A rental firm places take-out robots on its customers' injection presses for weeks or months at a time. It needs a robot that reaches down into the open mould, grips the moulding, lifts it out, turns it from upright to level and sets it down beside the press. Units are rolled, craned and refitted often, by people who don't know them. They then run around the clock in warm, dusty halls, so wear parts and knocked parts must be easy to change on site.

The robot bolts to a riser on the fixed platen with four M16 screws on 150 x 295 mm. It connects to the press by Euromap 67. Its tool face must take the firm's grippers: four M6 on a 40 mm square, and two 6 mm dowels 52 mm apart. The arm must not sink when power fails, and the emergency stop needs two channels (ISO 13849-1, category 3). It comes with a stand on castors. The firm will buy 200 a year.

| Need | Target |
|---|---|
| Payload with gripper, centre 50 mm from the tool face | 5 kg |
| Vertical stroke; speed | at least 900 mm; 2.5 m/s |
| Travel to the side of the press; speed | at least 1,250 mm; 1.5 m/s |
| Travel along the press | at least 700 mm |
| Reach along the press, from the bolts' mid-plane to the wrist | at least 1,000 mm |
| Overhang toward the mould when drawn back, without gripper | at most 450 mm from that plane |
| Height above the mounting face, arm raised | at most 1.5 m |
| Quarter turn of the part | within 0.6 s |
| Repeatability at the tool face | 0.5 mm |
| Mass with stand | at most 400 kg |
| Tilt on the stand before it tips | at least 10 degrees |
| Supply | 230 V single-phase, 2.3 kW; air at 0.5 MPa |
| Cost to build | about 9,000 euros |

## Design

**What the loads look like**

The hard case is the arm at full reach with 5 kg on it, at the far end of the sideways travel. I estimate the moving masses, to be weighed later, as:

- carriage: 30 kg
- crosswise beam with head: 45 kg
- first arm stage: 13 kg
- second stage with wrist: 6 kg

With payload, the sideways axis moves 99 kg and the crosswise axis 69 kg.

**Leaving the mould open to the crane**

A fixed crosswise beam with the arm running along it would move less mass. But to reach 1,000 mm it must always stick out at least that far, against the 450 mm allowed. So the whole beam slides through the carriage and carries the arm on its nose. Drawn back, the tool plate stands 399 mm from the bolts' mid-plane. The price is a tail that runs back over the injection unit.

**900 mm down, under 1.5 m of headroom**

The upper guide block ends 645 mm above the mounting face. A single-stage arm must still fill that block at the bottom of its stroke, so when raised it ends at 645 + 900 = 1,545 mm. That is too high.

Two stages solve this. The motor moves the first by 500 mm, and a belt loop round idlers at both its ends moves the second twice as far. The tallest point is then the cable chain's loop, at 1,362 mm.

**Beams and rails**

The traverse beam is a 200 x 100 x 10 steel tube. At full reach the twisting moment is 9.81 x (24 x 1.15 + 45 x 0.5) = 490 N m. Over the 622 mm from the last pedestal screws to the carriage, the tube's torsion constant of about 20 x 10⁶ mm⁴ lets the wrist sink 0.2 mm. The same tube in aluminium would save some 55 kg but sink 0.7 mm, and steel tube is cheaper.

The traverse rails lie 154 mm apart. The moment loads each of the four long blocks with 490 / 0.154 / 2 = 1.6 kN, against a rating of 21 kN. The crosswise beam is a 120 x 80 x 8 tube. Rail seats on both beams are milled after welding, with shoulders that align the rails.

**Belts, motors and what they must pull**

At 1.5 m/s, a ball screw of 20 mm lead would turn at 4,500 r/min; the motors run at 3,000. Toothed belts suit the speed, and a customer's fitter can change them. All three axes use a 5:1 planetary reducer with the same output face.

| Axis | Needs | Motor and reducer give | Guides |
|---|---|---|---|
| Traverse | 99 kg x 3 m/s² = 297 N | 750 W: 375 N, 1.9 m/s | 1.6 kN a block from the moment |
| Crosswise | 69 kg x 3 m/s² = 207 N | 400 W: 253 N, 1.5 m/s | about 1.4 kN on each front block |
| Lift, at the first stage | 343 N to hold; 685 N at 12 m/s² at the wrist | 750 W: 476 N rated, 1,428 N peak; 3 m/s at the wrist | two size 20 blocks, 190 mm apart |
| Wrist | 5 x (9.81 + 12) x 0.116 = 12.7 N m, tool face upright | 16.3 N m upright, 14.3 N m at least | pin in two bronze bushes |

The second stage counts double at the lift motor, so holding takes (13 + 2 x 11) x 9.81 = 343 N.

**Turning the part**

A fourth servo could stop at any angle, but the brief asks for two positions only. An air cylinder of 40 mm bore and 60 mm stroke costs less and puts no motor on the fast stage. At the brief's 0.5 MPa it pulls 528 N on a crank pin that stands 29 mm to the side of the pivot at both ends of the turn. Two set screws fix the end positions. Dowels locate the tool plate and both bearing cheeks.

**When power, a belt or a switch fails**

- The lift's spring brake holds 4 x 5 x 2π / 0.15 = 838 N, against 343 N, so the arm needs no counterbalance.
- If the doubling belt breaks, a striker on the second stage lands on two buffers just past the stroke. From rest that is up to 11 x 9.81 x 0.51 = 55 J; these buffers have no rating yet, so the maker must confirm it or larger ones go in.
- If the lift belt breaks, both stages fall, with 343 x 0.506 = 174 J on one such buffer. A fall arrester on the arm isn't in the model yet and must be added.
- A drive that loses power shorts its motor. I estimate that this leaves the buffers 50 J at most; the carriage's are rated at 60 J.
- The stop circuit has two channels and two contactors in series.
- The mould may close only while a switch sees the arm raised or beside the press. That path runs through relays, not software.

**Pieces for 200 robots a year**

| Family | Material | Process, and what it asks |
|---|---|---|
| Stand, pedestal, beams | S235 tube, plate and round bar | saw or laser, weld; faces that matter are milled afterwards |
| Covers, trays, post, cabinet | DC01 sheet, thicker S235 parts | laser, bend; most bends in 1.5 and 2 mm sheet have an inside radius equal to the thickness |
| Flags, clamp plates, switch brackets | S235, zinc-plated | laser; mostly flat outlines |
| Carriage plate, drive brackets, clamps, most of the wrist | aluminium 6061 | mill from plate |
| Arm stages | aluminium 6063 | extrude; screw ports and grooves come with the section |
| Belt pulleys | aluminium 7075 | saw from toothed bar, bore, broach |
| Idler rollers | aluminium 6061 | turn |
| Axles, wrist pin | 42CrMo4 | turn the axles; harden and grind the pin |
| Traverse stops | C45 | mill |
| Beam end cap | ABS | mould; 1 degree of draft |

Rails, motors, reducers, belts, bearings, chains, cylinder, valves and most cabinet gear are bought.

**Cables, air and oil**

Lines leave the cabinet low at the front and lie in a tray. The first chain takes them to the carriage, and a hollow post to the top box with its valves. A second chain leads into the crosswise beam, and a third to the wrist. Bend radii are 76 mm, and 62.5 mm at the arm, where the thickest line is a 6 mm tube. One hand pump oils the carriage's eight blocks; the arm's four have grease nipples.

**Rolling it to the next customer**

With the beam drawn back, the robot is top-heavy to one side. I estimate its centre of mass about 25 mm toward the beam's tail and 785 mm above the floor. Stand tubes that ended 140 mm out on that side would let it tip at about 2 degrees, so they reach 300 mm. Even with the castors turned inward, the wheels then touch the floor 209 mm out, and it tips at atan(184 / 785) = 13 degrees.

For the road, one plunger locks the carriage over the pedestal, and another locks the beam almost fully out over the stand's long legs. The nearest tipping line is then about 290 mm away, on the arm's side, which gives atan(290 / 785) = 20 degrees. Even half the total mass on one castor, 174 kg, stays below its 200 kg rating.

Three M16 holes take eye bolts for the crane. The tube walls, 8 and 10 mm, would hold less than half of an eye bolt's 27 mm thread. So each hole is tapped in a steel boss 28 mm long, welded into the beam and dressed flush. In the crosswise beam, the cables pass 2 mm below it.

**Assembly and service**

1. Bolt the pedestal to the stand and the traverse beam to the pedestal.
2. Lay the traverse belt, slide on the carriage and fit its drive.
3. Slide in the crosswise beam; fit its drive and the head.
4. Lower the first stage through the head's blocks, then add the lift drive and the bench-built second stage.
5. Fit post, box, cabinet, lines and covers.

The three open belts are tensioned by jack screws at one end. The doubling belt is tensioned by screws in the arm's end plates.

**Check against the brief**

| Target | Verdict |
|---|---|
| 5 kg payload | met by calculation up to 12 m/s² at the wrist: wrist 16.3 against 12.7 N m, lift 1,428 against 685 N; a harder emergency stop can swing the part down, so the lift drive's stop ramp is set to 12 m/s² there too, which takes 3 / 12 = 0.25 s from full speed, within the 0.5 s before its power is cut; in a power failure the spring brake alone gives 2 x (838 - 343) / (13 + 4 x 11) = 17 m/s², or 15.8 N m at the wrist, and the shorted motor adds to that, so a larger cylinder has to be worked out, then tested |
| Vertical 900 mm, 2.5 m/s | met: 1,000 mm, 3 m/s |
| Sideways 1,250 mm, 1.5 m/s | met: 1,406 mm, 1.9 m/s |
| Along the press 700 mm, reach 1,000 mm | met: 820 and 1,153 mm |
| Overhang 450 mm | met: 399 mm |
| Height 1.5 m | met: 1.36 m |
| Quarter turn in 0.6 s | to be tested; 0.45 s at 200 degrees/s |
| Repeatability 0.5 mm | to be tested |
| Mass 400 kg | 348 kg estimated; to be weighed |
| Tilt 10 degrees | met by calculation: about 13 degrees with the locks out and the beam drawn back, about 20 with both locks in; to be tested |
| Arm must not sink without power | met by calculation once the brake has closed: 838 N against 343 N; the drop before that is to be tested |
| Mounting screws and gripper holes | met: M16 on 150 x 295 mm; M6 on a 40 mm square, 6 mm dowel holes 52 mm apart |
| Two-channel stop, Euromap 67 | built in, but category 3 isn't shown: the contactors' safe 24 V shares the bus cable with live 24 V, and one short could hold both in, so it needs a separate feed; to be tested |
| 2.3 kW | to be tested; motors 1.9 kW and 24 V supply 0.12 kW, before losses |
| 9,000 euros | not costed; steel tube, shared reducers and the air wrist serve it; the parts list must be priced before release |
| Around the clock in warm, dusty halls; parts changed on site | open: the fans have filters, but cabinet temperature and the life of belts and guides have to be worked out, and changes timed |

Weak spots, all still open:

- The reach under the beam's tail makes the stand 160 mm wider to roll, at 920 mm, and the robot on it, locked for the road, is about 1.6 m wide; the firm has to be asked whether its doorways take that.
- Base and cheeks, and lever and tool plate, are reamed together, so spares come as sets; a fitter has to try changing one on site.
- If a drive's own braking fails at full traverse speed, 180 J meets a 60 J buffer, and the steel stop takes the rest. Its two M8 screws have to be checked for that blow, or a 180 J damper fitted.
- On the crane, the robot hangs on the welds of the eye bolts' bosses, which need a proof load.

design.py (build123d, millimetres) builds the pieces and their assembly, and ends with product, the parts list, where each made piece names the folder of its shop programs. Its other words: bodies: what moves as one, the first standing still; joins: how the copies of a body hold; joints: a tree, each at 0 in the pose drawn; stops: copies that meet at the end of a range; loops: pins that close a linkage; couples: gears, screws, belts and cables; cables: drawn only; order: each copy with the way it comes from, and how far; show: about six seconds of the product at work; yearly: how many are made in a year; spec: the ratings, loads, sizes and flows of such a product; drives: what moves each axis; tools: tool points with their payload; tolerances: datums, sizes and fits that matter, by piece. Part 1 of 5:

FILE: design.py
"""Three-axis servo take-out robot for injection presses, bull-head layout, on its transport stand."""

import math
from contextlib import contextmanager
from itertools import product as combinations
from types import SimpleNamespace as Sizes

from build123d import *


X, Y, Z = Vector(1, 0, 0), Vector(0, 1, 0), Vector(0, 0, 1)
CUT = Mode.SUBTRACT
SHEET, SHEET_R = 1.5, 1.5  # covers, and their inside bend radius
STRIP, STRIP_R = 2, 2  # trays and brackets

# ---- Stand
WHEEL_D, WHEEL_W, TRAIL, CASTOR_H, CASTOR_IN = 125, 38, 34, 160, 57
CASTOR_PLATE, CASTOR_BOLTS = (110, 76, 5), (84, 46)
CASTOR_HEADINGS = (17, 10, 252, 205)
TUBE, TUBE_WALL, TUBE_R = 80, 4, 8
TUBE_Z, TUBE_TOP = CASTOR_H + TUBE / 2, CASTOR_H + TUBE
TUBE_END, FRONT_TUBE, REAR_TUBE, FRONT_TUBE_Y, REAR_TUBE_Y = 300, 640, 920, -1160, 45
SPINE = REAR_TUBE_Y - FRONT_TUBE_Y - TUBE
COLUMN_W, COLUMN_T, COLUMN_H, COLUMN_Y, COLUMN_WEB = 200, 10, 245, -170, 200
STAND_TOP_T = 20
MOUNT_Z = TUBE_TOP + COLUMN_H + STAND_TOP_T

# ---- Pedestal and traverse beam
FOOT_W, FOOT_L, FOOT_T, FOOT_Y = 180, 335, 15, -245
FOOT_BOLT_X, FOOT_BOLT_Y = 75, (-225, 70)  # four M16 to the press's riser; each head clears the 6 mm fillet welds
PEDESTAL_Z, PEDESTAL_H, PEDESTAL_W, PEDESTAL_T = MOUNT_Z + FOOT_T, 255, 112, 12
PEDESTAL_FRONT, PEDESTAL_BACK, GUSSET_TIP, GUSSET_TIP_H, GUSSET_ROOT_H = -238, 39, -900, 63, 64
SADDLE_T, SADDLE_Y, SADDLE_L = 15, -975, 1035
BEAM_W, BEAM_H, BEAM_WALL, BEAM_R, BEAM_FRONT, BEAM_L = 200, 100, 10, 15, -1820, 2005
BEAM_BOTTOM = PEDESTAL_Z + PEDESTAL_H + SADDLE_T
BEAM_Z, BEAM_TOP = BEAM_BOTTOM + BEAM_H / 2, BEAM_BOTTOM + BEAM_H
BEAM_BOLT_X, BEAM_BOLT_Y, SPARE_HOLES_Y, SPARE_HOLES_Z = 80, (-900, -656, -412, -168), (-900, -890, -793, -720, -571, -533), 842
RATING_HOLES = ((-130, -116, -40, -26), (575, 628))  # for the rating plate's rivets
END_PLATE_T, SEAT_DEPTH, DRAIN_D, BEAM_DRAINS = 15, 3, 6.6, (200, 750, 1300, 1850)
CAP_LAP, CAP_L, CAP_RIM, CAP_WALL, CAP_UNDERCUT, CAP_NOSE_R = 16, 94, 3.2, 2.8, 45, 28
TRAY_X, TRAY_W, TRAY_L, TRAY_LIP, TRAY_Y, TRAY_Z, TRAY_SLOT, TRAY_SLOT_IN = 146, 104, 880, 24, -1757, 722, (50, 5), 45
REGULATOR_AT, PUMP_AT = (-185, 832), (-20, 815)
HANGER_W, HANGER_T, HANGER_Y, HANGER_SCREW_Z = 25, 6, (-1733, -968, -831, -110), (812, 832)

# ---- Profile rails: size 20 of the HG series with long blocks (C = 21 kN) on the traverse, sizes 20 and 15 of the low EG series elsewhere
RAIL_PITCH = 60
HG20 = Sizes(w=20, h=17.5, seat=9, hole=6, sink=9.5, screw="Cap screw M5x16", block_w=44, block_l=92, high=30, gap=4.6, holes=32, pitch=50, port=24)
EG20 = Sizes(w=20, h=15.5, seat=7, hole=6, sink=9.5, screw="Cap screw M5x16", block_w=42, block_l=69, high=28, gap=6, holes=32, pitch=32, port=22)
EG15 = Sizes(w=15, h=12.5, seat=7.2, hole=4.5, sink=7.5, screw="Cap screw M4x16", block_w=34, block_l=57, high=24, gap=4.5, holes=26, pitch=26, port=18.5)
TRAVERSE_RAIL, CROSS_RAIL, ARM_RAIL, RAM_RAIL = 1960, 1240, 900, 900
RAIL_X, RAIL_Y, RAIL_Z = 77, -1795, BEAM_TOP - SEAT_DEPTH

# ---- Belts and drives: HTD 5M, 30 wide on the traverse and 20 elsewhere. Standard steel cords may be bent backward round 60 mm,
# high-flex ones round 40; the lift's hood has room for rollers of 50
HTD_5M = dict(pitch=5, tooth=2.1, back=1.7, groove=3)
WIDE = Sizes(name="Wide", **HTD_5M, w=30, teeth=38, tip_d=59.34, clamp=60, tension=70, spread=36,
             roller=60, bearing=(17, 35, 10), race=22.8, collar=22, bolt=10, screw="Button screw M10x50")  # bearing 6003
NARROW = Sizes(name="Narrow", **HTD_5M, w=20, teeth=30, tip_d=46.6, clamp=60, tension=70, spread=30,
               roller=50, bearing=(12, 28, 8), race=17.1, collar=17, bolt=8, screw="Cap screw M8x40")  # bearing 6001
CLAMP_T, CLAMP_PLATE_T, CLAMP_EDGE, JACK_H, JACK_BLOCK = 12, 5, 6.5, 4.8, (20, 14)
ROLLER_RIM, AXLE_COLLAR, AXLE_FLOAT, JACK_SPARE = 1.5, 3, 0.2, 5  # the float keeps the screw's pull off the balls
BRACKET_T, BRACKET_BACK, PILOT_D, REDUCER_BOLTS = 15, 44, 50, 70  # the reducer's output face: pilot 50, four M6 on a circle of 70
REDUCER_W, REDUCER_L, RATIO, SHAFT_D, SHAFT_L, KEY = 80, 65, 5, 16, 23.5, (5, 18)
PULLEY_Z, KEYWAY = BRACKET_T + AXLE_COLLAR, SHAFT_D / 2 + 2.3
SERVO_400 = Sizes(name="Cross motor", frame="Small", w=60, l=110, pilot=50, bolts=70, shaft=14, screw=5, torque=1.27)
SERVO_750 = Sizes(name="Traverse motor", frame="Large", w=80, l=120, pilot=70, bolts=90, shaft=19, screw=6, torque=2.39)
SERVO_BRAKE = Sizes(name="Lift motor", frame="Large", w=80, l=155, pilot=70, bolts=90, shaft=19, screw=6, torque=2.39)
MOTOR_FLANGE, MOTOR_RPM = 8, 3000

# ---- End stops, switches and transport locks. The drives' own brakes stop an axis that loses power at speed, and leave the buffers 50 J at most;
# the stops bear the traverse's whole 180 J, or 25 kN, in line with their screws
BUFFER_D, BUFFER_L, STEM_D, STEM_L = 20, 25, 16, 84  # on the arm
BUMPER_D, BUMPER_L = 30, 30  # on the carriage
STOP_W, STOP_H, STOP_T, STOP_R, STOP_FOOT, STOP_SCREWS, STOP_X, STOP_FACES = 24, 52, 22, 11, (54, 16), (-15, -42), (16, 20), (-1768, 155)
WEDGE_L, WEDGE_H, WEDGE_T, WEDGE_BUFFER, CROSS_STOP_H = 48, 46, 24, 36, 43
RUN_OUT, LIFT_RUN_OUT = 16, 6  # from the controller's last position to the buffer; the limit switch trips on the way
SENSOR_GAP, SENSOR_ARM_T, FLAG_W, SHORT_SPACER = 2.5, 6, 48, 13  # the switches sense at 4 mm; on steel the flags stand on spacers
SENSOR_OFF = SHORT_SPACER + STRIP + SENSOR_GAP
SENSOR_LEAD, FLAG_SCREWS, FLAG_SLIDE = 5, 14, 3  # a switch trips before the flag's edge is at its middle; the flag is set either way on its slots
LIMIT_Z, ZONE_Z, ZONE_START, ZONE_L, ZONE_SCREWS = 880, 806, 480, 880, (-410, -140, 140, 410)  # on the far side of the traverse beam
CROSS_LIMIT_X, LIFT_SENSOR_Z, ARM_UP_AT = (-100, 100), 1022, (-612, 985)  # behind the crosswise beam and the head
PLUNGER_L, PLUNGER_PIN, PLUNGER_STROKE, TRAVERSE_LOCK, CROSS_LOCK, CROSS_LOCKED = 40, 8, 12, (42, 8), (-74, -97, 1012), 500
LOCK_POST_W, LOCK_POST_T = 32, 16
TRAVERSE_LOCKED = 50  # the locked carriage leaves the rear eye bolt free
EYES_X, EYES_Y, EYE_X = 28, (-1100, 55), -260  # M16 for three DIN 580 eye bolts, which are in only for the crane
EYE_BOSS = (40, 28)  # across and long: it takes the eye bolt's 27 mm of thread, and clears the cables in the crosswise beam

# ---- Carriage
PLATE_T, PLATE_X, PLATE_Y = 16, (-110, 180), (-400, 25)
PLATE_Z = RAIL_Z + HG20.high
PLATE_TOP = PLATE_Z + PLATE_T
TRAVERSE_BLOCK_Y, CROSS_BLOCK_X = (-350, -55), (-75, 140)
TRAVERSE_BELT_X, TRAVERSE_MOUTHS, TRAVERSE_PULLEY_Y, TRAVERSE_REACH = -25, (122, -1698), -64, 60  # the drive behind the crosswise beam
TRAVERSE_MOTOR_X = TRAVERSE_BELT_X + PULLEY_Z + WIDE.w / 2 + 2
TRAVERSE_PULLEY_Z = BEAM_TOP + CLAMP_T + WIDE.back + WIDE.roller / 2 + TRAVERSE_REACH
DRIVE_FOOT, GUARD_X, GUARD_W = (40, 108, 16), -55, 144
BELT_NIP = 0.15  # the belt wraps its idlers; on the straight belt as drawn they bed in by this much
CROSS_PULLEY_Y, LEG_X, LEG_T, LEG_L, LEG_SCREW_Y, NIP_GUARD_Y = -355, 50, 16, 73, (-372, -334), -352
SHIELD_X, SHIELD_H, SHIELD_RETURN = (-98, 158), 108, 80
POST_X, POST_W, POST_Y, POST_D, POST_T, POST_FOOT_T, POST_KNEE, POST_CRANK, POST_R, POST_PORT = 85, 60, -355, 50, 3, 6, 150, 85, 25, 54
BOX_X, BOX_L, BOX_Y, BOX_W, BOX_Z, BOX_H, BOX_R, BOX_FLOOR_T = -63, 258, -190, 180, 1180, 122, 24, 4
POST_H = BOX_Z - PLATE_TOP - POST_FOOT_T
POST_SLOT, FLOOR_PORT, FLOOR_SLOT = (52, 28, 14), (POST_X + POST_W / 2, POST_Y + POST_CRANK + 31), (44, 46, 8)
BEACON_X, BEACON_D, BEACON_FLUTES = 61, 76, 24
CARRIER_X, CARRIER_W, CARRIER_Y, CARRIER_L, TUBE_HOLE_Y = 150, 93, -395, 415, -296

# ---- Crosswise beam and head
CROSS_Y, CROSS_W, CROSS_H, CROSS_WALL, CROSS_R, CROSS_L = -200, 120, 80, 8, 10, 1333
CROSS_SEAT = PLATE_TOP + EG20.high
CROSS_BOTTOM = CROSS_SEAT - SEAT_DEPTH
CROSS_Z, CROSS_TOP, CROSS_FACE = CROSS_BOTTOM + CROSS_H / 2, CROSS_BOTTOM + CROSS_H, CROSS_Y - CROSS_W / 2
NOSE_X, NOSE_T, TAIL_T, CROSS_RAIL_X, CROSS_RAIL_Y = -550, 12, 3, -490, 40
CROSS_BELT_Z, CROSS_MOUTHS, CROSS_STOPS = 988, (-412, 653), (-471, 731)
CROSS_REACH = CROSS_FACE - CLAMP_T - NARROW.back - NARROW.roller / 2 - CROSS_PULLEY_Y + BELT_NIP
CROSS_MOTOR_Z = CROSS_BELT_Z + PULLEY_Z + NARROW.w / 2 + 2
HAND_HOLE_X, HAND_HOLE_D, CABLE_HOLE_D, CABLE_HOLES_X = -493, 36, 50, (-130, -385)
HEAD_T, HEAD_Y, HEAD_Z, HEAD_BLOCK_Z, HEAD_NOTCH, HEAD_SCREWS = 15, (-267.6, -131), (882, 1155), (925, 1115), 9, (38, 22)
HEAD_X = NOSE_X - HEAD_T
LIFT_PULLEY_X, LIFT_PULLEY_Z, LIFT_BELT_Y, LIFT_MOUTHS = -480, 1096, -240, (875, 1745)
LIFT_MOTOR_Y = LIFT_BELT_Y + PULLEY_Z + NARROW.w / 2 + 2
HOOD_X, HOOD_W, HOOD_H, HOOD_D, HOOD_Y = -538, 118, 112, 90, -262
LOUVRE_X, LOUVRE_W, LOUVRE_Z, LOUVRE_H, LOUVRES, LOUVRE_PITCH = -592, 46, 890, 262, 15, 14.7
SPACER_D, SPACER_WALL = 8, 1.5

# ---- Vertical arm
ARM_X = HEAD_X - EG20.high
ARM_T, ARM_Y, ARM_Z, ARM_L, ARM_WALL, ARM_PORTS, ARM_RAIL_Y, ARM_RAIL_Z = 32, (-263, -150), 812, 1018, 7, (-240, -205), -172, 868
ARM_BACK, ARM_END_T = ARM_X - ARM_T, 12
LIFT_REACH = LIFT_PULLEY_X - (ARM_X + CLAMP_T + NARROW.back + NARROW.roller / 2) + BELT_NIP
COVER_X, COVER_W, COVER_Y, COVER_D = -679, 85, HEAD_Y[0] - SHORT_SPACER - SHEET, 63
CHEVRONS, CHEVRON_PITCH, CHEVRON_W, CHEVRON_H, CHEVRON_TIPS = 12, 29.5, 46, 24, (1795, 880)
RETURN_CENTRES, RETURN_PLATE_T, RETURN_TOE, RAM_CATCH = 938, 12, 16, 18  # the doubling belt
RETURN_Z = (ARM_Z + (ARM_L - RETURN_CENTRES) / 2, ARM_Z + (ARM_L + RETURN_CENTRES) / 2)
LOOP_X = ARM_BACK - RETURN_PLATE_T - AXLE_COLLAR - NARROW.w / 2 - 2
LOOP_R = NARROW.roller / 2 + NARROW.tooth + NARROW.back
LOOP_Y = HEAD_Y[0] + LOOP_R
FINGER_T, FINGER_SCREWS, HEAD_JAW_Z, RAM_JAW_Z = 6, (-38, 24), 1000, 1600
RAM_W, RAM_WALL, RAM_SEAT, RAM_Y, RAM_TOP, RAM_BLOCK_Z, RAM_PORTS = 50, 5, 9, -180, 1730, (1450, 1690), 20
RAM_X = ARM_BACK - EG15.high - RAM_W / 2
JAW_SPACER_T = RAM_Y - RAM_W / 2 - LOOP_Y - LOOP_R
RAM_RAIL_Z, CATCH_W, CATCH_T, CATCH_PITCH, STRIKER_H, CLIP_Z = 883, 54, 22, 32, 30, (890, 1170, 1370)

# ---- Wrist; its linkage and stops
PIVOT_OFFSET, PIVOT_Z, PIVOT_D, CRANK, LINK_RISE, LINK_PIN, LINK_T, LEVER_T, LEVER_FACE = 26, 558, 10, 29, 48, 6, 4, 16, 56
CYLINDER_W, CYLINDER_L, CYLINDER_BORE, CYLINDER_STROKE, ROD_D, CYLINDER_Z, WRIST_BASE_T, WRIST_BASE_X, CHEEK_T = 52, 98, 40, 60, 16, 664, 12, 47, 8
STROKE_SPARE = CYLINDER_STROKE / 2 - CRANK  # the piston keeps off both caps, and holds the lever on its stop screws
LEVER_LUG, LEVER_BELLY, FLIP_STOP_R, FLIP_STOP_X, FLIP_STOP_T, FLIP_STOP_H = 3, 13, 24, 18, 12, 64
CHEEK_GROOVES, CHEEK_PITCH, CHEEK_GROOVE, CHEEK_GROOVE_Z = 5, 10, (3, 1.5), (24, 88)
TOOL_PLATE, TOOL_HOLES, TOOL_PINS, TOOL_RISE = (68, 76, 10), 40, 52, 13  # four M6 on a square of 40 and two 6 mm dowels take the gripper
BUSH_D, EYE_D, SHOULDER_L, AIR_BLOCK, AIR_BLOCK_Z = 14, 8, 25, (48, 20, 18), 614
WRIST_DOWEL = 5  # the holes are reamed at assembly through both pieces, the cheeks' with the wrist pin in both bushes
LINK_L = math.hypot(PIVOT_OFFSET - CRANK, LINK_RISE)
RAM_Z = CYLINDER_Z + CYLINDER_L

# ---- Drag chains: links in the first run, in the bend and in the run back
TRAVERSE_CHAIN = Sizes(w=66, h=33, r=76, links=(31, 10, 14), tongue=3)
CROSS_CHAIN = Sizes(w=66, h=33, r=76, links=(15, 10, 26), tongue=6.3)
LIFT_CHAIN = Sizes(w=52, h=30, r=62.5, links=(24, 8, 4), tongue=3)
CHAIN_PLAY, TONGUE_L, ANCHOR_SCREWS = 0.3, 36, 42
TRAVERSE_CHAIN_Y, CROSS_CHAIN_X, CROSS_CHAIN_Y, LIFT_CHAIN_AT = -368, 190, -204, (-510, -117, 1204)
TRAVERSE_CHAIN_Z = TRAY_Z + STRIP + CHAIN_PLAY + TRAVERSE_CHAIN.h / 2 + 2 * TRAVERSE_CHAIN.r
CROSS_CHAIN_Z = CROSS_TOP + CHAIN_PLAY + CROSS_CHAIN.h / 2 + 2 * CROSS_CHAIN.r
CARRIER_Z = TRAVERSE_CHAIN_Z - TRAVERSE_CHAIN.h / 2 - TRAVERSE_CHAIN.tongue - STRIP
GUIDE_Z, GUIDE_H = 1535, 195
LANE = 8  # between the tubes on the arm

# ---- Cabinet; its inside
CABINET_X, CABINET_Z, CABINET_W, CABINET_H, CABINET_D, CABINET_R, CABINET_SKIRT = 50, 851, 420, 462, 325, 30, 42
CABINET_Y = BEAM_FRONT + BEAM_L + END_PLATE_T
CABINET_MID, CABINET_TOP, CABINET_BOTTOM = CABINET_Y + CABINET_D / 2, CABINET_Z + CABINET_H / 2, CABINET_Z - CABINET_H / 2
CABINET_LEFT, CABINET_RIGHT, OPENING = CABINET_X - CABINET_W / 2, CABINET_X + CABINET_W / 2, CABINET_H - 2 * CABINET_SKIRT
DOOR_D, HINGE_DROP, LOCK_Y, LOCK_Z, LOCK_CAM = 27, 134, 480, 900, 35
HINGE_X, HINGE_Y = CABINET_RIGHT - DOOR_D - 1.5, CABINET_Y - 6
GLAND_X, GLAND_Z, GLAND_PLATE = 156, 709, (104, 68)
GROMMETS, GROMMET_D = ((-31.5, -12), (-10.5, -12), (10.5, -12), (31.5, -12), (31.5, 11)), 16
KNOCKOUTS, SOCKET = ((19, 681, 45), (149, 650, 22)), (183, 650, 20)
CORD_AT, FRONT_T, PANEL_T, EARTH_Z = (-40, 721), 4, 4, 935
FAN_X, FAN_W, FAN_T, FAN_HOLES = (50, 160), 80, 25, 71.5
BACK_PLATE, BACK_STANDOFF = (290, 366), 12
CABINET_BACK = CABINET_Y + CABINET_D
REAR_GEAR_X, RESISTOR_Z, STRIP_Z, RELAY_Z, MAIN_SWITCH_AT, VENTS_X = 110, 991, 865, 745, (-34, 868), (-45, 65, 155)
TERMINAL_RAIL, TERMINALS, TERMINAL_PITCH, TIE_BAR = 190, 30, 5.2, (128, 42, 17)
RELAY_BOARD, IO_BOARD, BOARD_T, BOARD_R, BOARD_EDGE, BOARD_STANDOFF = (140, 100), (100, 80), 1.6, 2, 5, 10
TERMINAL_EDGE, TERMINAL_H = 7, 8.5  # screw terminals along the boards' long edges: each name has its middle and its edge
IO_TERMINALS = {"bus": (-26, -1), "inputs": (14, -1), "outputs": (-3, 1), "interlocks": (27, 1)}
RELAY_TERMINALS = {"supply": (-50, 1), "press": (25, 1), "controller": (-30, -1), "loads": (35, -1)}

TRAVERSE = (PLATE_Y[1] + BUMPER_L - STOP_FACES[1], PLATE_Y[0] - STOP_FACES[0] - BUMPER_L)
CROSSWISE = (CROSS_STOPS[0] + BUMPER_L - PLATE_X[0], CROSS_STOPS[1] - BUMPER_L - PLATE_X[1])
LIFT_STROKE = 500  # of the first stage; the wrist goes twice as far
LIFT = (-LIFT_RUN_OUT, LIFT_STROKE + LIFT_RUN_OUT)
STRIKER_Z = RAM_BLOCK_Z[0] - EG15.block_l / 2 - STRIKER_H
CATCH_H = STRIKER_Z - LIFT[1] - 2.5 - BUFFER_L - ARM_Z

# ---- Screws: pitch, clearance hole, counterbore, head across, head high, socket
METRIC = {3: (0.5, 3.4, 6.5, 5.5, 3, 2.5), 4: (0.7, 4.5, 8, 7, 4, 3), 5: (0.8, 5.5, 10, 8.5, 5, 4), 6: (1, 6.6, 11, 10, 6, 5),
          8: (1.25, 9, 15, 13, 8, 6), 10: (1.5, 11, 18, 16, 10, 8), 16: (2, 17.5, 26, 24, 16, 14)}
BUTTON_HEADS = {3: (5.7, 1.65, 2), 4: (7.6, 2.2, 2.5), 5: (9.5, 2.75, 3), 6: (10.5, 3.3, 4), 10: (17.5, 5.5, 6)}
HEX_HEADS, NUTS = {6: (10, 4)}, {4: (7, 3.2), 5: (8, 4.7), 8: (13, 6.8)}
STANDARDS = {"Cap screw": "ISO4762", "Button screw": "ISO7380", "Hex bolt": "ISO4017", "Set screw": "ISO4026", "Nut": "ISO4032", "Washer": "ISO7089", "Standoff": "STANDOFF",
             "Lock nut": "ISO7040", "Clinch nut": "CLINCH", "Earth stud": "STUD", "Threaded rod": "ROD", "Dowel": "ISO2338"}
STANDOFF_D, WASHERS = {3: 4.2, 5: 7.1}, {8: (8.4, 16, 1.6), 10: (10.5, 20, 2)}
CLINCH_SHANK, CLINCH_BODY, SERRATED = (5.4, 0.9), (7.9, 2), (5.3, 10, 0.8)


# ================================================================ Layout: each copy's place, body and step, and the screws

PLACES, BODIES, JOINS, HOLES, STEPS, JOINTS = {}, {"frame": []}, [], {}, [[]], []


def at(origin, z=Z, x=X):
    return Plane(Vector(origin), x_dir=x, z_dir=z).location


def grid(*axes):
    """Every point of the given xs, ys and zs; a single number stands for itself."""
    return [Vector(p) for p in combinations(*(a if isinstance(a, (tuple, list)) else [a] for a in axes))]


def both(size, middle=0):
    return (middle - size, middle + size)


def point(place, *local):
    return (place * Pos(*local)).position


def on(place, points):
    return [point(place, p) for p in points]


def heading(place, way):
    return point(place, way) - place.position


def place_of(copy):
    piece, _, number = copy.rpartition("-")
    return PLACES[piece][int(number) - 1]


def body_of(copy):
    return next(body for body, copies in BODIES.items() if copy in copies)


def listed(vector):
    return [round(v, 4) + 0.0 for v in Vector(vector)]


def unit(parts, way=Z, travel=200, **words):
    """One step of assembly: (piece, body, place) for each copy that goes in. Gives the copies' names."""
    names = []
    for piece, body, place in parts:
        PLACES.setdefault(piece, []).append(place)
        names.append(f"{piece}-{len(PLACES[piece])}")
        BODIES.setdefault(body, []).append(names[-1])
    STEPS[-1].append({"put": names, **(words or {"from": listed(way), "travel": travel})})
    return names


def moves(*path):
    return {"path": [listed(move) for move in path]}


def put(piece, body, place, way=Z, travel=200, **words):
    return unit([(piece, body, place)], way, travel, **words)[0]


@contextmanager
def group(name, way, travel, first=None):
    """What is built on the bench and goes in as one; first is a small last move onto its seat."""
    STEPS.append([])
    yield
    steps = STEPS.pop()
    STEPS[-1] += [{"group": name, "steps": steps}, {"put": ["@" + name], **(moves(first, way * travel) if first else {"from": listed(way), "travel": travel})}]


def join(how, copy, *others):
    JOINS.extend([copy, other, how] for other in others)


def hinge(name, parent, place, **words):
    JOINTS.append({"name": name, "type": "hinge", "on": parent, "moves": name, "at": listed(place.position), "axis": listed(heading(place, Z)), **words})


def hole(copy, kind, d, mouth, way, depth):
    """Notes a hole for that copy's piece, in the piece's own coordinates."""
    back = place_of(copy).inverse()
    key = (kind, d, tuple(round(v, 3) for v in point(back, mouth)), tuple(round(v, 4) for v in heading(back, way)))
    holes = HOLES.setdefault(copy.rpartition("-")[0], {})
    holes[key] = max(depth, holes.get(key, 0))


def thread_of(screw):
    return [int(v) for v in screw.rpartition(" ")[2].lstrip("M").split("x")]


def along(seat, way):
    return at(seat, way, X if abs(way.X) < 0.9 else Y)


def fix(screw, seats, way, grip, into, through=(), sink=0, blind=False, piece=None, path=None, spare=0):
    """Screws that bear at seats and point along way: through the grip, counterbored by sink, and tapped into a copy (or into nuts, if that is None).
    Those on the rails and on all that moves are set with medium thread locker."""
    d, length = thread_of(screw)
    for seat in seats:
        for copy in through:
            hole(copy, "clear", d, seat, way, grip)
        if sink:
            hole(through[0], "sink", d, seat, -way, sink)
        if into:
            hole(into, "blind" if blind else "tap", d, seat + way * grip, way, length - grip + spare)
    body = body_of(into or through[0])
    screws = unit([(piece or screw, body, along(seat, -way)) for seat in seats], -way, length + sink + 5, **(moves(*path) if path else {}))
    if not into:
        unit([(f"Nut M{d}", body, along(seat + way * grip, way)) for seat in seats], way, length)
    return screws


def clinched(screw, seats, way, grip, sheet, through):
    """Screws into clinch nuts that are pressed into the far face of a strip."""
    backs = [seat + way * (grip + STRIP) for seat in seats]
    for name, back in zip(unit([("Clinch nut M4", body_of(sheet), along(back, way)) for back in backs], way, 5), backs):
        hole(sheet, "seat", CLINCH_SHANK[0], back, -way, STRIP)
        join("press", name, sheet)
    for copy, seat in combinations(through, seats):
        hole(copy, "clear", 4, seat, way, grip)
    unit([(screw, body_of(sheet), along(seat, -way)) for seat in seats], -way, thread_of(screw)[1] + 5)


def dowels(size, spots, way, into, kind="socket"):
    """Dowels that are pressed half their length into reamed holes at spots, and stand out along way. Gives what reams the piece that they locate."""
    d, length = thread_of(" " + size)
    for spot in spots:
        hole(into, kind, d, spot, -way, length / 2 + 1 if kind == "socket" else length)
    join("press", into, *unit([("Dowel " + size, body_of(into), along(spot - way * (length / 2), way)) for spot in spots], way, length))
    return lambda copy: [hole(copy, "seat", d, spot, way, length) for spot in spots]


def earth_stud(sheet, foot, way, t):
    """A stud pressed through a sheet t thick, on a spot that is left bare, with its serrated washer and nut. Gives the place of its wire."""
    hole(sheet, "seat", 5, foot, way, t)
    join("press", put("Earth stud M5x12", body_of(sheet), along(foot, way), -way, 15), sheet)
    put("Serrated washer", body_of(sheet), along(foot + way * t, way), way, 12)
    put("Nut M5", body_of(sheet), along(foot + way * (t + SERRATED[2]), way), way, 12)
    return foot + way * 12


def eye_boss(bed, spot, wall):
    """A boss for an eye bolt, welded flush into a beam's top."""
    boss = put("Eye boss", body_of(bed), at(spot), Z, EYE_BOSS[1] + 5)
    hole(bed, "plain", EYE_BOSS[0], spot, -Z, wall)
    hole(boss, "tap", 16, spot, -Z, EYE_BOSS[1])
    join("weld", boss, bed)


def standoffs(size, sheet, feet, way):
    """Clinch standoffs, pressed through a sheet from its far face."""
    names = unit([("Standoff " + size, body_of(sheet), along(foot, way)) for foot in feet], -way, 20)
    for name, foot in zip(names, feet):
        hole(sheet, "seat", STANDOFF_D[thread_of(" " + size)[0]], foot, way, 4)
        join("press", name, sheet)
    return names


def on_standoffs(screw, posts, seats, way, grip, plate, **words):
    for post, seat in zip(posts, seats):
        hole(plate, "clear", thread_of(screw)[0], seat, way, grip)
    unit([(screw, body_of(plate), along(seat, -way)) for seat in seats], -way, 15, **words)


def rail_holes(length):
    count = (length - 30) // RAIL_PITCH + 1
    return [(length - (count - 1) * RAIL_PITCH) / 2 + k * RAIL_PITCH for k in range(count)]


def lay_rail(piece, size, length, place, bed):
    rail = put(piece, body_of(bed), place, heading(place, Z), 60)
    fix(size.screw, on(place, grid(rail_holes(length), 0, size.seat)), -heading(place, Z), size.seat, bed)
    return rail


def fix_block(block, size, screw, grip, plate, sink):
    place = place_of(block)
    fix(screw, on(place, grid(both(size.pitch / 2), both(size.holes / 2), size.high + grip)), -heading(place, Z), grip, block, [plate], sink)


def lubricate(block, size, piece):
    """Screws a fitting into a block's end. Gives the place of its tube."""
    place = place_of(block)
    fitting = fix("Stud M4x5", [point(place, size.block_l / 2, 0, size.port)], -heading(place, X), 0, block, piece=piece)[0]
    return point(place_of(fitting), 0, 0, 22)


def clamp_rows(belt):
    return both(belt.w / 2 + CLAMP_EDGE)


def clamp_columns(length):
    return (length / 2 - 20, length / 2, length / 2 + 20)


def lay_belt(piece, belt, bed, place, span):
    """An open belt, teeth down, between a fixed clamp at place and a tension clamp span further on. Gives the belt and the tension clamp."""
    body, up, rows = body_of(bed), heading(place, Z), clamp_rows(belt)
    near, far, top = place * Rot(0, 0, 180), place * Pos(span, 0, 0), CLAMP_T + belt.back + CLAMP_PLATE_T
    fixed, tension = put(f"{belt.name} clamp", body, near, up, 40), put(f"{belt.name} tension clamp", body, far, up, 40)
    run = put(piece, body, place * Pos(0, 0, CLAMP_T), in_place="threaded")
    plate = put(f"{belt.name} clamp plate", body, near * Pos(0, 0, CLAMP_T + belt.back), up, 20)
    fix("Cap screw M5x25", on(near, grid(clamp_columns(belt.clamp), rows, top)), -up, top, bed, [plate, fixed])
    plate = put(f"{belt.name} tension plate", body, far * Pos(0, 0, CLAMP_T + belt.back), up, 20)
    first, middle, last = clamp_columns(belt.tension)
    fix("Cap screw M5x16", on(far, grid(middle, rows, top)), -up, top - CLAMP_T, tension, [plate])
    fix("Cap screw M5x25", on(far, grid((first, last), rows, top)), -up, top, bed)
    return run, tension


def jack(belt, screw, clamp, block, grip):
    """Two screws that draw a tension clamp toward a block."""
    place = place_of(clamp)
    fix(screw, on(place, grid(belt.tension + grip, both(belt.w / 2 - 3.5), JACK_H)), -heading(place, X), grip, clamp, [block], blind=True, spare=JACK_SPARE)


def jack_block(belt, screw, clamp, bed, gap):
    place = place_of(clamp) * Pos(belt.tension + gap, 0, 0)
    block = put(f"{belt.name} jack block", body_of(bed), place, heading(place, Z), 30)
    fix("Cap screw M5x16", on(place, grid(JACK_BLOCK[0] / 2, clamp_rows(belt), 9)), -heading(place, Z), 9, bed, [block], JACK_BLOCK[1] - 9)
    jack(belt, screw, clamp, block, gap + JACK_BLOCK[0])


def idler(name, belt, place, bracket):
    """A flanged roller on two ball bearings and a hollow axle, screwed to a bracket's face at place."""
    body, out, wide = body_of(bracket), heading(place, Z), belt.w + 4
    axle = put(f"{belt.name} axle", body, place, out, 40)
    with group(name, out, 50):
        roller = put(f"{belt.name} roller", name, place * Pos(0, 0, AXLE_COLLAR))
        for height, way in ((0, -out), (wide - belt.bearing[2], out)):
            seat = place * Pos(0, 0, AXLE_COLLAR + height)
            outer, inner = unit([(f"{belt.name} bearing outer ring", name, seat), (f"{belt.name} bearing inner ring", body, seat)], way, 15)
            join("press", outer, roller)
            join("press", inner, axle)
    put(f"Washer M{belt.bolt}", body, place * Pos(0, 0, AXLE_COLLAR + wide + AXLE_FLOAT), out, 10)
    grip = AXLE_COLLAR + wide + AXLE_FLOAT + WASHERS[belt.bolt][2]
    fix(belt.screw, [point(place, 0, 0, grip)], -out, grip, bracket)
    hinge(name, body, place * Pos(0, 0, AXLE_COLLAR + wide / 2))
    return roller


def drive(axis, bracket, belt, motor, reach, plugs=0):
    """Reducer and motor behind a bracket, the keyed pulley and two idlers in front of it; the belt runs reach away, along the bracket's y."""
    place, body = place_of(bracket), body_of(bracket)
    out, rotor, pulley, wide = heading(place, Z), f"{axis} rotor", f"{axis} pulley", belt.w + 4
    case, shaft, hub = unit([(f"{motor.frame} reducer", body, place), ("Reducer output", pulley, place), (f"{motor.frame} reducer input", rotor, place)], -out, 70)
    corners = both(REDUCER_BOLTS / math.sqrt(8))
    fix("Cap screw M6x20", on(place, grid(corners, corners, 9)), -out, 9, case, [bracket], BRACKET_T - 9)
    flange = place * Pos(0, 0, -REDUCER_L) * Rot(0, 0, plugs)
    stator, spindle = unit([(motor.name, body, flange), (f"{motor.name} shaft", rotor, flange)], -out, 60)
    corners = both(motor.bolts / math.sqrt(8))
    fix(f"Cap screw M{motor.screw}x16", on(flange, grid(corners, corners, -MOTOR_FLANGE)), out, MOTOR_FLANGE, case, [stator])
    fix("Set screw M4x5", [point(place, motor.shaft / 2 + 5, 0, 14 - REDUCER_L)], -heading(place, X), 0, hub, path=[heading(place, X) * REDUCER_W / 2])  # for the hub's clamp
    put("Key", pulley, place * Pos(SHAFT_D / 2 - 3, 0, PULLEY_Z + SHAFT_L / 2), heading(place, X), 8)
    wheel = put(f"{belt.name} pulley", pulley, place * Pos(0, 0, PULLEY_Z), out, 40)
    put("Pulley washer", pulley, place * Pos(0, 0, PULLEY_Z + wide), out, 10)
    fix("Cap screw M5x16" if belt is NARROW else "Cap screw M5x25", [point(place, 0, 0, PULLEY_Z + wide + STRIP)], -out, wide + STRIP - SHAFT_L, shaft)
    rollers = [idler(f"{axis} idler {k + 1}", belt, place * Pos(x, reach, BRACKET_T), bracket) for k, x in enumerate(both(belt.spread))]
    hinge(pulley, body, place * Pos(0, 0, PULLEY_Z + wide / 2))
    hinge(rotor, body, flange)
    return Sizes(place=place, flange=flange, motor=[stator, spindle], gear=[hub, shaft], pulley=wheel, rollers=rollers, belt=belt, servo=motor)


def wrap(piece, parts):
    parts.wrap = put(piece, body_of(parts.motor[0]), parts.place * Pos(0, 0, PULLEY_Z + 2), in_place="threaded")


def wedge(bed, face, back, out, stem=0):
    """A wedge-shaped end stop on a bed, with its buffer, which may stand on a stem."""
    place = at(face, back.cross(out), back)
    stop = put("Wedge stop", body_of(bed), place, out, 30)
    fix("Cap screw M6x16", on(place, grid((22, 38), 9, 0)), -out, 9, bed, [stop], WEDGE_H - 9)
    seat = point(place, 0, WEDGE_BUFFER, 0)
    if stem:
        fix("Threaded rod M5x16", [seat - back * 8], back, 8, stop, blind=True)
        stop = put("Buffer stem", body_of(bed), along(seat, -back), -back, 15)
        hole(stop, "blind", 5, seat, -back, 8)
    return fix("Stud M5x6", [seat - back * stem], back, 0, stop, blind=True, piece="Buffer")[0]


def sensor(place, bed, blind=True):
    """A switch that looks along the place's x. Gives the start of its lead."""
    switch = put("Proximity switch", body_of(bed), place, heading(place, Z), 25)
    fix("Cap screw M3x25", on(place, grid(-8, both(5.25), 18)), -heading(place, Z), 18, bed, [switch], blind=blind)
    return point(place, -36, 0, 9)


def flag(place, bed, off=SHORT_SPACER, piece="Sensor flag", screws=both(FLAG_SCREWS)):
    out, feet = heading(place, Z), on(place, grid(screws, 0, 0))
    if off:
        unit([("Short spacer", body_of(bed), along(foot, out)) for foot in feet], out, 20)
    plate = put(piece, body_of(bed), place * Pos(0, 0, off), out, 10)
    fix("Button screw M4x20" if off else "Button screw M4x8", [foot + out * (off + STRIP) for foot in feet], -out, off + STRIP, bed, [plate])


def transport_lock(name, place, holder, bed, shift, after):
    """An index plunger, drawn in its rest position. Let go, it drops into a hole of the bed that the axis brings there by shift."""
    out, body = heading(place, Z), body_of(holder)
    case, pin = unit([("Plunger body", body, place), ("Plunger pin", name, place)], out, PLUNGER_L + 5)
    hole(holder, "tap", 16, place.position, -out, 16)
    hole(bed, "plain", PLUNGER_PIN + 0.5, place.position - out * (PLUNGER_L + 3) - shift, -out, 10)
    JOINTS.append({"name": name, "type": "slide", "on": body, "moves": name, "at": listed(place.position), "axis": listed(-out), "range": [0, PLUNGER_STROKE], "holds_by": [pin, case], **after})


def chain_pitch(chain):
    return 2 * chain.r * math.sin(math.pi / 2 / chain.links[1])


def chain_joints(chain):
    """(x, z, heading) of each pivot of a drag chain that starts along x and bends back over toward z."""
    first, bend, last = chain.links
    pitch = chain_pitch(chain)
    turns = [math.pi * k / bend for k in range(bend + 1)]
    return ([(k * pitch, 0, 0) for k in range(first)] + [(first * pitch + chain.r * math.sin(t), chain.r * (1 - math.cos(t)), t) for t in turns]
            + [((first - k) * pitch, 2 * chain.r, math.pi) for k in range(1, last + 1)])


def lay_chain(piece, chain, place, bed, screw=None):
    """A drag chain, screwed on by its end tongue."""
    links = put(piece, body_of(bed), place, in_place="threaded")
    fixing = on(place, grid(-TONGUE_L / 2, both(chain.w / 4), chain.h / 2)), heading(place, Z), chain.tongue, bed, [links]
    fix(screw, *fixing) if screw else clinched("Cap screw M4x8", *fixing)
    return place


def anchor(chain, place, bed, fasten):
    """The bracket at a chain's other end."""
    seat = place * Pos(chain_joints(chain)[-1][0] + 12, 0, 2 * chain.r + chain.h / 2 + CHAIN_PLAY) * Rot(180, 0, 0)
    yoke = put("Chain anchor", body_of(bed), seat, Z, 45)
    fasten("Cap screw M4x8", on(seat, grid(0, both(ANCHOR_SCREWS), 4)), -Z, 4, bed, [yoke])


# ---- Stand: MIG welded, castors and all. It is for transport, with both plungers in: the carriage locked over the pedestal and the crosswise beam
# run out over the long legs, so that it stands at 20 degrees; with both out and the beam drawn back, at 13. At work the pedestal is bolted to the press.
spine = put("Stand spine", "frame", at((0, FRONT_TUBE_Y + TUBE / 2, TUBE_Z), Y))
front_tube = put("Stand front tube", "frame", at((TUBE_END - FRONT_TUBE, FRONT_TUBE_Y, TUBE_Z), X, Y), -Y)
rear_tube = put("Stand rear tube", "frame", at((TUBE_END - REAR_TUBE, REAR_TUBE_Y, TUBE_Z), X, Y), Y)
web = put("Column web", "frame", at((-COLUMN_T / 2, COLUMN_Y, TUBE_TOP), X, Y))
flanges = [put("Column front flange", "frame", at((0, COLUMN_Y, TUBE_TOP), -Y)), put("Column rear flange", "frame", at((0, COLUMN_Y + COLUMN_WEB + COLUMN_T, TUBE_TOP), -Y))]
stand_top = put("Stand top plate", "frame", at((0, FOOT_Y, MOUNT_Z - STAND_TOP_T)))
join("weld", spine, front_tube, rear_tube, web, flanges[0])
join("weld", flanges[1], rear_tube, web, stand_top)
join("weld", flanges[0], web, stand_top)
castor_spots = [(tube, x, y) for tube, length, y in ((front_tube, FRONT_TUBE, FRONT_TUBE_Y), (rear_tube, REAR_TUBE, REAR_TUBE_Y)) for x in (TUBE_END - CASTOR_IN, TUBE_END - length + CASTOR_IN)]
for k, ((tube, x, y), turn) in enumerate(zip(castor_spots, CASTOR_HEADINGS), 1):
    fork = Pos(x, y, 0) * Rot(0, 0, turn)
    axle = fork * at((TRAIL, 0, WHEEL_D / 2), Y)
    top, *_ = unit([("Castor plate", "frame", Pos(x, y, CASTOR_H)), ("Castor fork" if tube == front_tube else "Castor brake fork", f"castor {k}", fork), ("Castor wheel", f"wheel {k}", axle)], -Z, 40)
    join("weld", top, tube)
    hinge(f"castor {k}", "frame", Pos(x, y, CASTOR_H - 10))
    hinge(f"wheel {k}", f"castor {k}", axle)

# ---- Pedestal: MIG welded, then milled on foot and saddle; three of its four bolts hold it on the stand
with group("pedestal", Z, 100):
    foot = put("Pedestal foot", "frame", at((0, FOOT_Y, MOUNT_Z)))
    back = put("Pedestal back", "frame", at((0, PEDESTAL_BACK + PEDESTAL_T, PEDESTAL_Z), -Y))
    front = put("Pedestal front", "frame", at((0, PEDESTAL_FRONT + 45, PEDESTAL_Z), -Y))
    sides = [put("Pedestal side", "frame", at((x, PEDESTAL_BACK, PEDESTAL_Z), X, Y), way) for x, way in ((-PEDESTAL_W / 2, -X), (PEDESTAL_W / 2 - PEDESTAL_T, X))]
    saddle = put("Pedestal saddle", "frame", at((0, SADDLE_Y, BEAM_BOTTOM - SADDLE_T)))
join("weld", foot, back, front, *sides)
join("weld", saddle, back, *sides)
join("weld", back, *sides)
for spot in grid(PEDESTAL_W / 2, *RATING_HOLES):
    hole(sides[1], "clear", 3, spot, -X, PEDESTAL_T)
foot_bolts = grid(both(FOOT_BOLT_X), FOOT_BOLT_Y, PEDESTAL_Z)
spare = foot_bolts.pop(2)
hole(foot, "clear", 16, spare, -Z, FOOT_T)
hole(stand_top, "tap", 16, spare - Z * FOOT_T, -Z, STAND_TOP_T)
fix("Cap screw M16x35", foot_bolts, -Z, FOOT_T, stand_top, [foot])

# ---- Traverse beam with its rails, belt, air set, oil pump and tray hangers
with group("beam", Z, 100):
    beam = put("Traverse beam", "frame", at((0, BEAM_FRONT, BEAM_TOP), Z, Y))
    end_plate = put("Beam end plate", "frame", at((0, CABINET_Y, BEAM_Z), -Y), Y)
    for spot in grid(EYES_X, EYES_Y, BEAM_TOP):
        eye_boss(beam, spot, BEAM_WALL)
join("weld", beam, end_plate)
beam_bolts = grid(both(BEAM_BOLT_X), BEAM_BOLT_Y, BEAM_BOTTOM - SADDLE_T)
unit([("Washer M10", "frame", at(p, -Z)) for p in beam_bolts], -Z, 10)
fix("Cap screw M10x30", [p - Z * WASHERS[10][2] for p in beam_bolts], Z, SADDLE_T + WASHERS[10][2], beam, [saddle])
for spot in grid(BEAM_W / 2, SPARE_HOLES_Y, SPARE_HOLES_Z):
    hole(beam, "tap", 4, spot, -X, BEAM_WALL)
for x in both(RAIL_X):
    lay_rail("Traverse rail", HG20, TRAVERSE_RAIL, at((x, RAIL_Y, RAIL_Z), Z, Y), beam)
traverse_belt, clamp = lay_belt("Traverse belt", WIDE, beam, at((TRAVERSE_BELT_X, TRAVERSE_MOUTHS[0], BEAM_TOP), Z, -Y), TRAVERSE_MOUTHS[0] - TRAVERSE_MOUTHS[1])
jack_block(WIDE, "Cap screw M5x40", clamp, beam, 10)
flag(at((BEAM_W / 2, TRAVERSE_BLOCK_Y[1], BEAM_TOP - 22), X, Y), beam)
SWITCH_Y = PLATE_Y[1] + SENSOR_ARM_T + 9
for end, side in zip(TRAVERSE, (1, -1)):
    flag(at((-BEAM_W / 2, SWITCH_Y - end + side * (FLAG_W - RUN_OUT) / 2, LIMIT_Z - 32), -X, -Y), beam)
flag(at((-BEAM_W / 2, SWITCH_Y - ZONE_START - ZONE_L / 2, ZONE_Z + 22), -X, Y), beam, piece="Zone cam", screws=ZONE_SCREWS)  # the arm is beside the press
hangers = [put("Tray hanger", "frame", at((BEAM_W / 2, y, TRAY_Z), -Y), X, 60) for y in HANGER_Y]
for hanger, y in zip(hangers, HANGER_Y):
    fix("Hex bolt M6x16", grid(BEAM_W / 2 + HANGER_T, y, HANGER_SCREW_Z), -X, HANGER_T, beam, [hanger])
for piece, part, y, z, holes in (("Air regulator", "Regulator bowl", *REGULATOR_AT, 25), ("Oil pump", "Oil tank", *PUMP_AT, 42)):
    place = at((BEAM_W / 2, y, z), X, Y)
    body, _ = unit([(piece, "frame", place), (part, "frame", place)], X, 100)
    fix("Button screw M5x10", on(place, grid(both(holes), 0, 3)), -X, 3, beam, [body])

# ---- Carriage: slid onto the rails from the free end
with group("carriage", -Y, 1900):
    deck = put("Carriage plate", "carriage", at((0, CROSS_Y, PLATE_Z)))
    lock_post = put("Lock post", "carriage", at((CROSS_LOCK[0], CROSS_LOCK[1], PLATE_TOP), -Y), Z, 30)
    fix("Cap screw M6x20", grid(both(8, CROSS_LOCK[0]), CROSS_LOCK[1] - LOCK_POST_T / 2, PLATE_TOP - 9), Z, 9, lock_post, [deck], PLATE_T - 9, blind=True)
    cross_oil, traverse_oil = [], []
    for block in unit([("Guide block", "carriage", at(p, -Z, X if p.X < 0 else -X)) for p in grid(CROSS_BLOCK_X, both(CROSS_RAIL_Y, CROSS_Y), CROSS_SEAT)], Z, 40):
        fix_block(block, EG20, "Cap screw M5x16", 10.5, deck, PLATE_T - 10.5)
        cross_oil.append(lubricate(block, EG20, "Grease elbow"))
    for block in unit([("Long guide block", "carriage", at(p, Z, -Y if p.Y < CROSS_Y else Y)) for p in grid(both(RAIL_X), TRAVERSE_BLOCK_Y, RAIL_Z)], -Z, 40):
        fix_block(block, HG20, "Cap screw M5x16", 10.5, deck, PLATE_T - 10.5)
        traverse_oil.append(lubricate(block, HG20, "Grease elbow"))
    bumpers = [fix("Stud M8x10", [Vector(x, y, PLATE_Z + PLATE_T / 2)], way, 0, deck, blind=True, piece="Carriage buffer")[0]
               for x, y, way in (*zip(STOP_X, PLATE_Y, (Y, -Y)), *zip(PLATE_X, (CROSS_Y, CROSS_Y), (X, -X)))]
    cross_limits = [sensor(at((x, CROSS_Y + CROSS_W / 2 + SENSOR_OFF, PLATE_TOP), Z, -Y), deck) for x in CROSS_LIMIT_X]
    hub_place = at((105, 8, PLATE_TOP))
    fix("Cap screw M4x25", on(hub_place, grid(both(24), 0, 18)), -Z, 18, deck, [put("Sensor hub", "carriage", hub_place, Z, 25)], blind=True)
cap = put("End cap", "frame", at((0, BEAM_FRONT + CAP_LAP, BEAM_Z), X, Y), -Y, 60)
fix("Button screw M5x10", grid(both(60), BEAM_FRONT + CAP_LAP / 2, BEAM_BOTTOM - CAP_RIM), Z, CAP_RIM, beam, [cap])
traverse_stops = []
for x, y, way in zip(STOP_X, STOP_FACES, (-Y, Y)):
    place = at((x, y, BEAM_TOP), way.cross(Z), way)
    traverse_stops.append(put("Traverse stop", "frame", place))
    fix("Cap screw M8x20", on(place, grid(STOP_SCREWS, 9, 0)), -Z, 9, beam, traverse_stops[-1:], STOP_FOOT[1] - 9)

with group("traverse drive", Z, 150):
    bracket = put("Traverse drive bracket", "carriage", at((TRAVERSE_MOTOR_X, TRAVERSE_PULLEY_Y, TRAVERSE_PULLEY_Z), -X, Y))
    drive_foot = put("Traverse drive foot", "carriage", at((TRAVERSE_MOTOR_X, TRAVERSE_PULLEY_Y, PLATE_TOP)), X, 40)
    fix("Cap screw M8x20", grid(TRAVERSE_MOTOR_X - 7, (TRAVERSE_PULLEY_Y, *both(17, TRAVERSE_PULLEY_Y)), PLATE_TOP + DRIVE_FOOT[2] / 2), X, 7, drive_foot, [bracket], BRACKET_T - 7, blind=True)
    traverse = drive("traverse", bracket, WIDE, SERVO_750, TRAVERSE_REACH)
fix("Cap screw M6x20", grid((TRAVERSE_MOTOR_X + 12, TRAVERSE_MOTOR_X + 30), both(46, TRAVERSE_PULLEY_Y), PLATE_TOP + 9), -Z, 9, deck, [drive_foot], DRIVE_FOOT[2] - 9)
wrap("Traverse belt wrap", traverse)
guard = put("Traverse guard", "carriage", at((GUARD_X, TRAVERSE_PULLEY_Y, TRAVERSE_PULLEY_Z + BRACKET_BACK), X, Y), Z, 110)
fix("Button screw M4x10", grid(TRAVERSE_MOTOR_X - BRACKET_T / 2, both(42, TRAVERSE_PULLEY_Y), TRAVERSE_PULLEY_Z + BRACKET_BACK + SHEET), -Z, SHEET, bracket, [guard], blind=True)
traverse_home = sensor(at((BEAM_W / 2 + SENSOR_OFF, TRAVERSE_BLOCK_Y[1], PLATE_Z), -Z, -X), deck)
switch_plate = put("Switch plate", "carriage", at((PLATE_X[0], PLATE_Y[1] + SENSOR_ARM_T, PLATE_Z), -Y), Y, 20)
fix("Cap screw M5x16", grid((PLATE_X[0] + 7, PLATE_X[0] + 19), PLATE_Y[1] + SENSOR_ARM_T, PLATE_Z + PLATE_T / 2), -Y, SENSOR_ARM_T, deck, [switch_plate], blind=True)
traverse_switches = [sensor(at((-BEAM_W / 2 - SENSOR_OFF, PLATE_Y[1] + SENSOR_ARM_T, z), Y), switch_plate, blind=False) for z in (LIMIT_Z, ZONE_Z)]
transport_lock("traverse lock", at((*TRAVERSE_LOCK, PLATE_TOP)), deck, beam, Y * TRAVERSE_LOCKED, {"after": {"traverse": TRAVERSE_LOCKED}})
carrier = put("Chain carrier", "carriage", at((CARRIER_X, CARRIER_Y, CARRIER_Z), Y, -X), -Z, 60)
fix("Button screw M5x12", grid(CARRIER_X - 22, (-370, -280, -125), PLATE_Z - STRIP), Z, STRIP, deck, [carrier])
ejectors = [put(piece, "carriage", at((CARRIER_X + 60, -140, CARRIER_Z - 18 * k), -Z, Y), -Z, 25) for k, piece in enumerate(("Vacuum filter", "Vacuum ejector"))]
clinched("Cap screw M4x40", grid(CARRIER_X + 60, both(18, -140), CARRIER_Z - 36), Z, 36, carrier, ejectors[::-1])

# ---- Trays and the traverse chain
trays = [put("Chain tray", "frame", at((TRAY_X + TRAY_W / 2, TRAY_Y + k * TRAY_L, TRAY_Z), Z, Y), X, 150) for k in range(2)]
for k, (hanger, y) in enumerate(zip(hangers, HANGER_Y)):
    fix("Button screw M4x8", grid(both(ANCHOR_SCREWS - 1, TRAY_X + TRAY_W / 2), y, TRAY_Z + STRIP), -Z, STRIP, hanger, [trays[k // 2]])
traverse_chain = lay_chain("Traverse chain", TRAVERSE_CHAIN, at((TRAY_X + TRAY_W / 2, TRAVERSE_CHAIN_Y, TRAVERSE_CHAIN_Z), -Z, -Y), carrier)
anchor(TRAVERSE_CHAIN, traverse_chain, trays[1], clinched)

# ---- Crosswise beam: welded, then milled on its rail seats and its nose; slid through its blocks tail first
with group("crosswise beam", -X, 1200):
    cross = put("Cross beam", "cross", at((NOSE_X + NOSE_T, CROSS_Y, CROSS_Z), X, Y))
    nose = put("Nose plate", "cross", at((NOSE_X, CROSS_Y, CROSS_Z), X, Y), -X, 30)
    tail = put("Tail cap", "cross", at((NOSE_X + NOSE_T + CROSS_L, CROSS_Y, CROSS_Z), X, Y), X, 30)
    eye_boss(cross, Vector(EYE_X, CROSS_Y, CROSS_TOP), CROSS_WALL)
    for y in both(CROSS_RAIL_Y, CROSS_Y):
        lay_rail("Cross rail", EG20, CROSS_RAIL, at((CROSS_RAIL_X, y, CROSS_SEAT), -Z), cross)
    cross_belt, clamp = lay_belt("Cross belt", NARROW, cross, at((CROSS_MOUTHS[0], CROSS_FACE, CROSS_BELT_Z), -Y), CROSS_MOUTHS[1] - CROSS_MOUTHS[0])
    jack_block(NARROW, "Cap screw M5x50", clamp, cross, 21)
    flag(at((-226, CROSS_FACE, CROSS_TOP - 27), -Y), cross)
    join("press", put("Blanking plug", "cross", at((HAND_HOLE_X, CROSS_FACE, CROSS_Z), -Y), -Y, 15), cross)
join("weld", cross, nose, tail)
join("press", cross, *unit([("Beam grommet", "cross", at(p)) for p in grid(CABLE_HOLES_X, CROSS_CHAIN_Y, CROSS_TOP - CROSS_WALL)], Z, 15))
cross_stops = []
for x, switch, end, way in zip(CROSS_STOPS, CROSS_LIMIT_X, CROSSWISE, (-X, X)):
    place = at((x, CROSS_Y, CROSS_BOTTOM), way.cross(-Z), way)
    cross_stops.append(put("Cross stop", "cross", place, -Z, 30))
    fix("Cap screw M8x16", on(place, grid((13, 35), 9, 0)), Z, 9, cross, cross_stops[-1:], CROSS_STOP_H - 9)
    flag(at((switch + end + way.X * (FLAG_W - RUN_OUT) / 2, CROSS_Y + CROSS_W / 2, PLATE_TOP + 49), Y), cross)
transport_lock("cross lock", at(CROSS_LOCK, Y), lock_post, cross, -X * CROSS_LOCKED, {"after": {"crosswise": CROSS_LOCKED}})
legs = [put("Cross drive leg", "carriage", at((x - LEG_T / 2, PLATE_Y[0] + SHEET, PLATE_TOP), X, Y), Z, 100) for x in both(LEG_X)]
with group("cross drive", Z, 150, first=-Y * 2.5):
    cross_bracket = put("Cross drive bracket", "carriage", at((0, CROSS_PULLEY_Y, CROSS_MOTOR_Z), -Z, -X))
    crosswise = drive("cross", cross_bracket, NARROW, SERVO_400, CROSS_REACH)
for leg, x in zip(legs, both(LEG_X)):
    fix("Cap screw M6x100", grid(x, LEG_SCREW_Y, CROSS_MOTOR_Z), -Z, CROSS_MOTOR_Z - PLATE_TOP, deck, [cross_bracket, leg])
wrap("Cross belt wrap", crosswise)
for leg, way in zip(legs, (-X, X)):
    face = way * (LEG_X + LEG_T / 2) + (0, NIP_GUARD_Y, PLATE_TOP)
    guard = put("Nip guard", "carriage", at(face - X * (SHEET / 2) + way * (SHEET / 2), X, Y), way, 20)
    fix("Button screw M4x8", [face + way * SHEET + Z * z for z in (14, 56)], -way, SHEET, leg, [guard])
arm = put("Sensor arm", "carriage", at((-LEG_X, CROSS_FACE - 40, CROSS_MOTOR_Z)), Z, 20)
fix("Button screw M4x12", grid(-LEG_X, both(7, CROSS_FACE - 40), CROSS_MOTOR_Z + SENSOR_ARM_T), -Z, SENSOR_ARM_T, cross_bracket, [arm], blind=True)
cross_home = sensor(at((-180, CROSS_FACE - SENSOR_OFF, CROSS_MOTOR_Z + SENSOR_ARM_T), Z, Y), arm, blind=False)

# ---- Head on the beam's nose
locate = dowels("8x20", grid(NOSE_X, both(HEAD_SCREWS[0], CROSS_Y), CROSS_Z), -X, nose, "seat")
head = put("Head plate", "cross", at((HEAD_X, CROSS_Y, CROSS_Z), X, Y), -X, 60)
locate(head)
fix("Cap screw M8x20", grid(HEAD_X + 8, both(HEAD_SCREWS[0], CROSS_Y), both(HEAD_SCREWS[1], CROSS_Z)), X, HEAD_T - 8, nose, [head], 8)
for block in unit([("Guide block", "cross", at((ARM_X, ARM_RAIL_Y, z), X, Z)) for z in HEAD_BLOCK_Z], -X, 40):
    fix_block(block, EG20, "Cap screw M5x16", 10, head, HEAD_T - 10)
    lubricate(block, EG20, "Grease nipple")

# ---- First stage: lowered through the head's blocks
with group("first stage", Z, 400):
    stage = put("First stage", "stage", at((ARM_X, ARM_RAIL_Y, ARM_Z)))
    lay_rail("Arm rail", EG20, ARM_RAIL, at((ARM_X, ARM_RAIL_Y, ARM_RAIL_Z), X, Z), stage)
    lay_rail("Ram rail", EG15, RAM_RAIL, at((ARM_BACK, RAM_Y, RAM_RAIL_Z), -X, Z), stage)
    ram_blocks = [put("Small guide block", "ram", at((ARM_BACK, RAM_Y, z), -X, Z), Z, 400) for z in RAM_BLOCK_Z]
    for block in ram_blocks:
        lubricate(block, EG15, "Grease nipple")
    catch = put("Catch block", "stage", at((ARM_BACK, RAM_Y, ARM_Z), -X, -Y), -X, 30)  # its buffers take the second stage if the doubling belt breaks
    fix("Cap screw M6x20", grid(ARM_BACK - 12, both(12, RAM_Y), (ARM_Z + 9, ARM_Z + 26)), X, 12, stage, [catch], CATCH_T - 12)
    fix("Stud M5x6", grid(ARM_BACK - EG15.high / 2, both(CATCH_PITCH / 2, RAM_Y), ARM_Z + CATCH_H), -Z, 0, catch, blind=True, piece="Buffer")
    for end, side in zip(LIFT, (-1, 1)):
        flag(at((ARM_BACK + 10, ARM_Y[1], LIFT_SENSOR_Z + end + side * ((FLAG_W - LIFT_RUN_OUT) / 2 + SENSOR_LEAD)), Y, Z), stage, 0)
    top_buffer = wedge(stage, (ARM_X, ARM_RAIL_Y, HEAD_Z[1] + LIFT[1] + BUFFER_L + STEM_L), Z, X, STEM_L)
    return_plates, return_rollers = [], []
    for k, (z, way) in enumerate(zip(RETURN_Z, (Z, -Z)), 1):
        place = at((ARM_BACK, LOOP_Y, z), -X, way)
        plate = put("Return plate", "stage", place, -X, 20)
        return_plates.append(plate)
        fix("Button screw M6x20", on(place, grid(45, both(12), RETURN_PLATE_T)), X, RETURN_PLATE_T, stage)
        return_rollers.append(idler(f"return idler {k}", NARROW, place * Pos(0, 0, RETURN_PLATE_T), plate))
    doubling_belt = put("Doubling belt", "stage", at((LOOP_X - NARROW.w / 2, LOOP_Y, RETURN_Z[0]), X, Z), in_place="threaded")


def close_stage(z, way, return_plate):
    """An end plate of the first stage, with two screws that draw a return idler toward it."""
    end, outside = put("Arm end plate", "stage", at((ARM_X, ARM_RAIL_Y, z)), way, 30), z + ARM_END_T * (way == Z)
    fix("Cap screw M6x30", grid(ARM_X - ARM_T / 2, ARM_PORTS, outside), -way, ARM_END_T, stage, [end], blind=True)
    grip = ARM_END_T + RETURN_Z[0] - ARM_Z - RETURN_TOE
    fix("Cap screw M5x45", grid(ARM_BACK - RETURN_PLATE_T / 2, both(12, LOOP_Y), outside), -way, grip, return_plate, [end], blind=True, spare=JACK_SPARE)
    return end


top_plate = close_stage(ARM_Z + ARM_L, Z, return_plates[1])
low_buffer = wedge(stage, (ARM_X, ARM_RAIL_Y, HEAD_Z[0] + HEAD_NOTCH + LIFT[0] - BUFFER_L), -Z, X)
lift_bracket = put("Lift drive bracket", "cross", at((LIFT_PULLEY_X, LIFT_MOTOR_Y, LIFT_PULLEY_Z), -Y, Z), -Y, 80)
